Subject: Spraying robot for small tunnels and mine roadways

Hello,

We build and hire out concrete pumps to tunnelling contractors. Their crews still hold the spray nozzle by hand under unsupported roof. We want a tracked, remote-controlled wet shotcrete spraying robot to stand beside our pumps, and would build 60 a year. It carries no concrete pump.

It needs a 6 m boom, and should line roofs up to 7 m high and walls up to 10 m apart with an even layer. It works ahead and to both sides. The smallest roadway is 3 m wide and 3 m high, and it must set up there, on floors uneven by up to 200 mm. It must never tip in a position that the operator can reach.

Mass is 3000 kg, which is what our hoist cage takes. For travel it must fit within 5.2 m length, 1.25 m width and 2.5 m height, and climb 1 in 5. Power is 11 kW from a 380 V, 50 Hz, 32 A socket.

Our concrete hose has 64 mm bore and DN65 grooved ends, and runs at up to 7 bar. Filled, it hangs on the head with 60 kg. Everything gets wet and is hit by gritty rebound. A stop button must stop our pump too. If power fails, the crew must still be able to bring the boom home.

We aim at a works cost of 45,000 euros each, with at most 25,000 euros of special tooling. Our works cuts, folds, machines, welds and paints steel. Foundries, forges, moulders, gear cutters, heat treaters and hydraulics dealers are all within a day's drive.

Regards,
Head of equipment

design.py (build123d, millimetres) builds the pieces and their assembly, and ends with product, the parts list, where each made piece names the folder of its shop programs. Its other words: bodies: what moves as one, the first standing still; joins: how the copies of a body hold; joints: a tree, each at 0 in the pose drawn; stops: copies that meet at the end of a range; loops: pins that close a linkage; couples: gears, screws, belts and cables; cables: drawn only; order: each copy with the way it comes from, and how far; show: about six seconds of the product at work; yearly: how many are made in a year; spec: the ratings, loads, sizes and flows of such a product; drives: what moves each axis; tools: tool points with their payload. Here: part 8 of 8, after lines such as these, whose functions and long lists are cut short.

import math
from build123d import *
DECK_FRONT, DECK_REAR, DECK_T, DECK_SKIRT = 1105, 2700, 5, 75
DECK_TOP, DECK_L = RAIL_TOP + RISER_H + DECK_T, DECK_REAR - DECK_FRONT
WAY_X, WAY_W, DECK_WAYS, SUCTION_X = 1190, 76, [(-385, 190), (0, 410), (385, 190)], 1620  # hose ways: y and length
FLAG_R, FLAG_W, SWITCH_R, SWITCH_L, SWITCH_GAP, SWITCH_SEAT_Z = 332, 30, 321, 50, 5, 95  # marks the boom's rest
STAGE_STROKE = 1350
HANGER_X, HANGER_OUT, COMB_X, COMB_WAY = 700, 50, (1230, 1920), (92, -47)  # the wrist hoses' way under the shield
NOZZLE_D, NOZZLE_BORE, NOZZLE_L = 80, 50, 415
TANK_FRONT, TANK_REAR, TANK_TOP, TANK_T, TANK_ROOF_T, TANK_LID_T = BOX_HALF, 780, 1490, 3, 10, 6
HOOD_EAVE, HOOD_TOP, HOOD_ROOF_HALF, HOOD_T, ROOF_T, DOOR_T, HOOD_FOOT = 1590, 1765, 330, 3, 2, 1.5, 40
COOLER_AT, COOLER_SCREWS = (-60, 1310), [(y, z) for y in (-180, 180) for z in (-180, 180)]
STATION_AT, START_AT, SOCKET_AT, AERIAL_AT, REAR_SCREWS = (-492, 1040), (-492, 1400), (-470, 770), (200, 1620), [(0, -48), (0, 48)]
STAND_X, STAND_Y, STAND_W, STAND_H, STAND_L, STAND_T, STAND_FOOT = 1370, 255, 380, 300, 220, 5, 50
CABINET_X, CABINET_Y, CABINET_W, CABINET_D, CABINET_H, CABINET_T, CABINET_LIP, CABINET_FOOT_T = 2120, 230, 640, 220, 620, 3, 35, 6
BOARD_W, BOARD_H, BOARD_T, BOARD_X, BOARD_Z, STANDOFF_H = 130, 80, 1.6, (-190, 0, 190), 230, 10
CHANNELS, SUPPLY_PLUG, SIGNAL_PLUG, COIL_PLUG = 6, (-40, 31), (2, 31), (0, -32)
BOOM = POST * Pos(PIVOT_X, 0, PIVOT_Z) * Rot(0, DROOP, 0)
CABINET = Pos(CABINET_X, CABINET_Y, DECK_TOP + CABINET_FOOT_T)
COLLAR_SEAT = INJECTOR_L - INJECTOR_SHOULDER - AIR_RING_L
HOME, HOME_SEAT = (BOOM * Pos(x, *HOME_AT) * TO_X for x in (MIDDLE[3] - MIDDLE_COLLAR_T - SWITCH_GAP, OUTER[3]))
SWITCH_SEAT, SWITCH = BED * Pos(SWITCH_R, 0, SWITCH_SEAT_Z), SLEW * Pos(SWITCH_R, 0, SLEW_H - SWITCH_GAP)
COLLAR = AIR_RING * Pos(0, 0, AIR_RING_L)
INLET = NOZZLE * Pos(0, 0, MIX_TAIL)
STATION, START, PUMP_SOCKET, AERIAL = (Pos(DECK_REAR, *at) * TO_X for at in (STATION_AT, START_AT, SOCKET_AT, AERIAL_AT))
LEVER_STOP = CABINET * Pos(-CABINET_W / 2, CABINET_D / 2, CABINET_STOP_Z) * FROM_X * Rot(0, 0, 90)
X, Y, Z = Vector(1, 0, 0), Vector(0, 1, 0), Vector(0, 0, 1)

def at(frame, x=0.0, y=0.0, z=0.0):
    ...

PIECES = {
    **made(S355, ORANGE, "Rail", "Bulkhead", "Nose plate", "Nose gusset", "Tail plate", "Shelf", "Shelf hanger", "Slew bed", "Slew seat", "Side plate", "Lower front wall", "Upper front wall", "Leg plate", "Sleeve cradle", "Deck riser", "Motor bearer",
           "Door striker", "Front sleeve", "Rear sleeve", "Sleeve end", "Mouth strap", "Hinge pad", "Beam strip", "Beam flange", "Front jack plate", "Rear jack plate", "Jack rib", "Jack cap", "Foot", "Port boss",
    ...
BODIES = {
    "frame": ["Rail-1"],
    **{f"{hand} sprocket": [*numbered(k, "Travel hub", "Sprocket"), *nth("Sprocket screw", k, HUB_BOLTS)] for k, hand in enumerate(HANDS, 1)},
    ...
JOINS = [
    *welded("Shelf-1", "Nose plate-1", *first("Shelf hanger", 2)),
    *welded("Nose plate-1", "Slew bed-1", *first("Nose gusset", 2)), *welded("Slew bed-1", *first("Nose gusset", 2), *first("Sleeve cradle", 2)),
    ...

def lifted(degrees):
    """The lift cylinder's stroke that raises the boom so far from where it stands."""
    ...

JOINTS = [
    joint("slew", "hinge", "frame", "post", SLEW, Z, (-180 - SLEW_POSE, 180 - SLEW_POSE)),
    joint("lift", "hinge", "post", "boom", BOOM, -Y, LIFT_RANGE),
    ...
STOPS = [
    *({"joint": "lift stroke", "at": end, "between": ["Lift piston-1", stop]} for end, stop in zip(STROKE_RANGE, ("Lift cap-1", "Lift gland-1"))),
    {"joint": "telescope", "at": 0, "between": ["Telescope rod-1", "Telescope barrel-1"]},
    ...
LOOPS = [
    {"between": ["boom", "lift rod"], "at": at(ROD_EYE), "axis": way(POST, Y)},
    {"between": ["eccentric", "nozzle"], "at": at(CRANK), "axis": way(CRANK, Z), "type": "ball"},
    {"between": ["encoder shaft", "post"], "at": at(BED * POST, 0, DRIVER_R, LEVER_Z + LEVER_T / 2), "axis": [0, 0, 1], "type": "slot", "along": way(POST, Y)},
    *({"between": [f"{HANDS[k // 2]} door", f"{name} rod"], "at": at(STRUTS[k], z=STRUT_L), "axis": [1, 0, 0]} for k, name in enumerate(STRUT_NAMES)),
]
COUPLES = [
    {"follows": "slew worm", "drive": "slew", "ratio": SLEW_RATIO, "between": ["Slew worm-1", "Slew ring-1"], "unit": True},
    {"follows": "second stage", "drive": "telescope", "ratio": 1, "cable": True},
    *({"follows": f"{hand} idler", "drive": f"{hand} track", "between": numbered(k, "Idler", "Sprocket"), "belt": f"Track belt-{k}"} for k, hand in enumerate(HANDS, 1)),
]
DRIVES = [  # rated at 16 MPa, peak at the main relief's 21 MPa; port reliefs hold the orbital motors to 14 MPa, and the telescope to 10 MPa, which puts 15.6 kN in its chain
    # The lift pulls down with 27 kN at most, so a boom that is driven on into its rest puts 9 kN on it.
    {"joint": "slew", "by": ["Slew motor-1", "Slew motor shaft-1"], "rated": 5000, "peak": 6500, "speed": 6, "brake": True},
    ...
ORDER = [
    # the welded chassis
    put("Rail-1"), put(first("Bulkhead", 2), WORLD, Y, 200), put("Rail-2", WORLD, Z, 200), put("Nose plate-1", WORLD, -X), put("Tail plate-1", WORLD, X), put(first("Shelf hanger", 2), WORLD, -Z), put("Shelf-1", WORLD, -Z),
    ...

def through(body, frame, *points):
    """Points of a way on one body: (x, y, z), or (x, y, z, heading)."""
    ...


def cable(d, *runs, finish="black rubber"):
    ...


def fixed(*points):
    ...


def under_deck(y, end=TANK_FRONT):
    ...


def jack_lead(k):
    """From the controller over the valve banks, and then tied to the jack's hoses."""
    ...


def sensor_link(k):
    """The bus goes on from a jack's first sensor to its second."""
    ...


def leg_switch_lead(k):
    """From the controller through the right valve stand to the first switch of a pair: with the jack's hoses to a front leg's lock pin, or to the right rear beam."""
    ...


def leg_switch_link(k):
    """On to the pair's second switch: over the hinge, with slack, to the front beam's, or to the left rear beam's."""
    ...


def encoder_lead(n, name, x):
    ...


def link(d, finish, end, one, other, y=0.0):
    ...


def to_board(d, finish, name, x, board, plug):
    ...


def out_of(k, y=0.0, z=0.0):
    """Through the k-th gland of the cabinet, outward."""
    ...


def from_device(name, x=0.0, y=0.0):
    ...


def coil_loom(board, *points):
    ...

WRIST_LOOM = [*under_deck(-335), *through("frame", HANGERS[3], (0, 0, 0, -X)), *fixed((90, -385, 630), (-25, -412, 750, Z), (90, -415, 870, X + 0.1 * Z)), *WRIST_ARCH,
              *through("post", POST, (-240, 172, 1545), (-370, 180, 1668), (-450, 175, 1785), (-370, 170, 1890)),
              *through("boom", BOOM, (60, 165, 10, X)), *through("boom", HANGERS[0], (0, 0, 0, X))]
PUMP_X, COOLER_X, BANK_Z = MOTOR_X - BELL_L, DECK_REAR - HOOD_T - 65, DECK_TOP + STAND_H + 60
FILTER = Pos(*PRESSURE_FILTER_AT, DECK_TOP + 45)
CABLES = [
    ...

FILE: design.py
    link(4, "grey plastic", 1, ("Controller", 20), ("Radio receiver", -10)), link(3, "blue plastic", -1, ("Motor starter", 18), ("Phase relay", 0)), link(3, "blue plastic", -1, ("Phase relay", 6), ("Safety relay", -6), 12),
    link(3, "blue plastic", -1, ("Dosing starter", 14), ("Controller", -45), 20), link(3, "blue plastic", -1, ("Safety relay", -9), ("Radio receiver", -18), 20),
    link(3, "blue plastic", 1, ("Dosing starter", 14), ("Safety relay", -8), 36), link(3, "blue plastic", 1, ("Safety relay", 8), ("Radio receiver", 20), 36),
    *(to_board(4, "red plastic", "Safety relay", 3 * k, k, SUPPLY_PLUG) for k in range(3)), *(to_board(5, "grey plastic", "Controller", 25 * k - 25, k, SIGNAL_PLUG) for k in range(3)),
    coil_loom(0, (1640, 260, 960), (1580, -20, 1080), (1560, -300, 1060), (STAND_X + 125, -342, BANK_Z, -X)),
    coil_loom(1, (1650, 250, 975), (1590, 0, 1095), (1560, -195, 1060), (STAND_X + 125, -237, BANK_Z, -X)),
    coil_loom(2, (1660, 240, 990), (1600, 20, 1110), (1560, -90, 1060), (STAND_X + 125, -132, BANK_Z, -X)),
    cable(5, through("frame", CABINET, (BOARD_X[2] - 25, CABINET_T + STANDOFF_H + BOARD_T, BOARD_Z + COIL_PLUG[1], Y), (90, 160, 280), (-200, 150, 385)), out_of(3, 0, 7.5),
          fixed((1660, 360, 1045), (STAND_X + 125, STAND_Y + 122.5, BANK_Z, -X)), finish="grey rubber"),
    cable(6, from_device("Controller", 45), through("frame", CABINET, (60, 150, 370), (-200, 130, 390)), out_of(3, -6), fixed((1680, 250, 1040)), through("frame", FILTER, (0, 0, 225, -Z))),
    cable(6, from_device("Safety relay", 9), through("frame", CABINET, (150, 110, 300)), out_of(4, 5), fixed((2560, 250, 950), (2590, -200, 1020), (2600, -440, 1030), (DECK_REAR, *STATION_AT, X))),
    cable(6, from_device("Power supply", 20), through("frame", CABINET, (140, 125, 290)), out_of(4, -5), fixed((2520, 260, 1000), (2450, -60, 1230), (DECK_REAR - HOOD_T - 155, *COOLER_AT, X))),
    cable(6, from_device("Safety relay", 6, 28), through("frame", CABINET, (200, 140, 310)), out_of(4, 0, 6), fixed((2570, 260, 880), (2590, -200, 780), (2610, -420, 770), (DECK_REAR, *SOCKET_AT, X))),
    cable(5, from_device("Radio receiver", 18), through("frame", CABINET, (265, 85, 375)), out_of(6), fixed((2560, 290, 1200), (2590, 215, 1540)), through("frame", AERIAL, (0, 0, -12, Z))),
    cable(5, from_device("Controller", 35), through("frame", CABINET, (60, 160, 345), (-200, 140, 330)), out_of(5, -5), fixed((1680, 290, 950), (1690, 90, 780), (1560, 0, 730), (1400, -10, 735), (WAY_X + 10, -70, DECK_TOP + 40, -Z)),
          under_deck(-70, TANK_FRONT + 20), through("frame", SWITCH, (0, -22, -78, Y), (0, 0, -SWITCH_L, Z))),
    cable(6, from_device("Safety relay", -6, 28), through("frame", CABINET, (0, 160, 365), (-255, 160, 400)), through("frame", LEVER_STOP, (0, 0, -15, Z), (0, 0, 0, Z))),
    cable(5, from_device("Safety relay", 0, 42), through("frame", CABINET, (150, 130, 360)), out_of(6, 7), fixed((2560, 270, 1120), (2470, -80, 1300), (2570, -440, 1395), (DECK_REAR, *START_AT, X))),
    encoder_lead(0, "Controller", 5), encoder_lead(1, "Safety relay", -6), *(lead(k) for k in range(4) for lead in (jack_lead, sensor_link)),
    *(lead(k) for k in range(3) for lead in (leg_switch_lead, leg_switch_link)),
    cable(5, from_device("Controller", -10, 7), through("frame", CABINET, (20, 180, 290), (-220, 150, 205)), out_of(7, 0, 5),
          fixed((1690, 290, 850), (1680, 90, 795), (1560, -10, 755), (1330, -15, 790), (1232, -70, 840), (1222, -200, 890), (WAY_X, -335, DECK_TOP + 130, -Z)), WRIST_LOOM,
          through("boom", BOOM, (COMB_X[0], *COMB_WAY, X), (COMB_X[1] + 150, *COMB_WAY, X)), through("boom", HOME, (0, 0, -SWITCH_L, Z))),
]

product = {
    "name": "Tracked wet shotcrete spraying robot",
    "yearly": 60,
    "pieces": PIECES,
    "bodies": BODIES,
    "joins": JOINS,
    "joints": JOINTS,
    "stops": STOPS,
    "loops": LOOPS,
    "couples": COUPLES,
    "drives": DRIVES,
    "tools": [{"on": "Nozzle-1", "at": at(COLLAR, z=COLLAR_SEAT + NOZZLE_L), "payload_kg": 60}],  # a filled hose, without the jet's thrust
    "cables": CABLES,
    "order": ORDER,
    "show": [
        {"move": {"slew": -10, "lift stroke": lifted(45), "telescope": 700, "tilt": -60, "roll": 96}, "seconds": 1.6},
        {"move": {"slew": -35, "lift stroke": lifted(60), "telescope": STAGE_STROKE, "roll": 180, "circling": 720}, "seconds": 1.6},
        {"move": {"slew": -70, "lift stroke": lifted(35), "telescope": 900, "roll": 96, "tilt": -120, "circling": 1440}, "seconds": 1.6},
        {"move": {"slew": 0, "lift stroke": 0, "telescope": 0, "roll": 0, "tilt": 0, "circling": 1800}, "seconds": 1.8},
    ],
    "spec": {
        "grams": 3000000, "volts": 380, "watts": 11000, "use": "outdoor, wet",
        "loads": [{"in": "Jack barrel-1", "bar": 210}, {"in": "Lift barrel-1", "bar": 210}],
        "flows": [{"of": "wet concrete", "bar": 7, "in": at(INLET, z=-20), "out": at(COLLAR, z=COLLAR_SEAT + NOZZLE_L - 10), "bore": NOZZLE_BORE - 2}],
    },
}
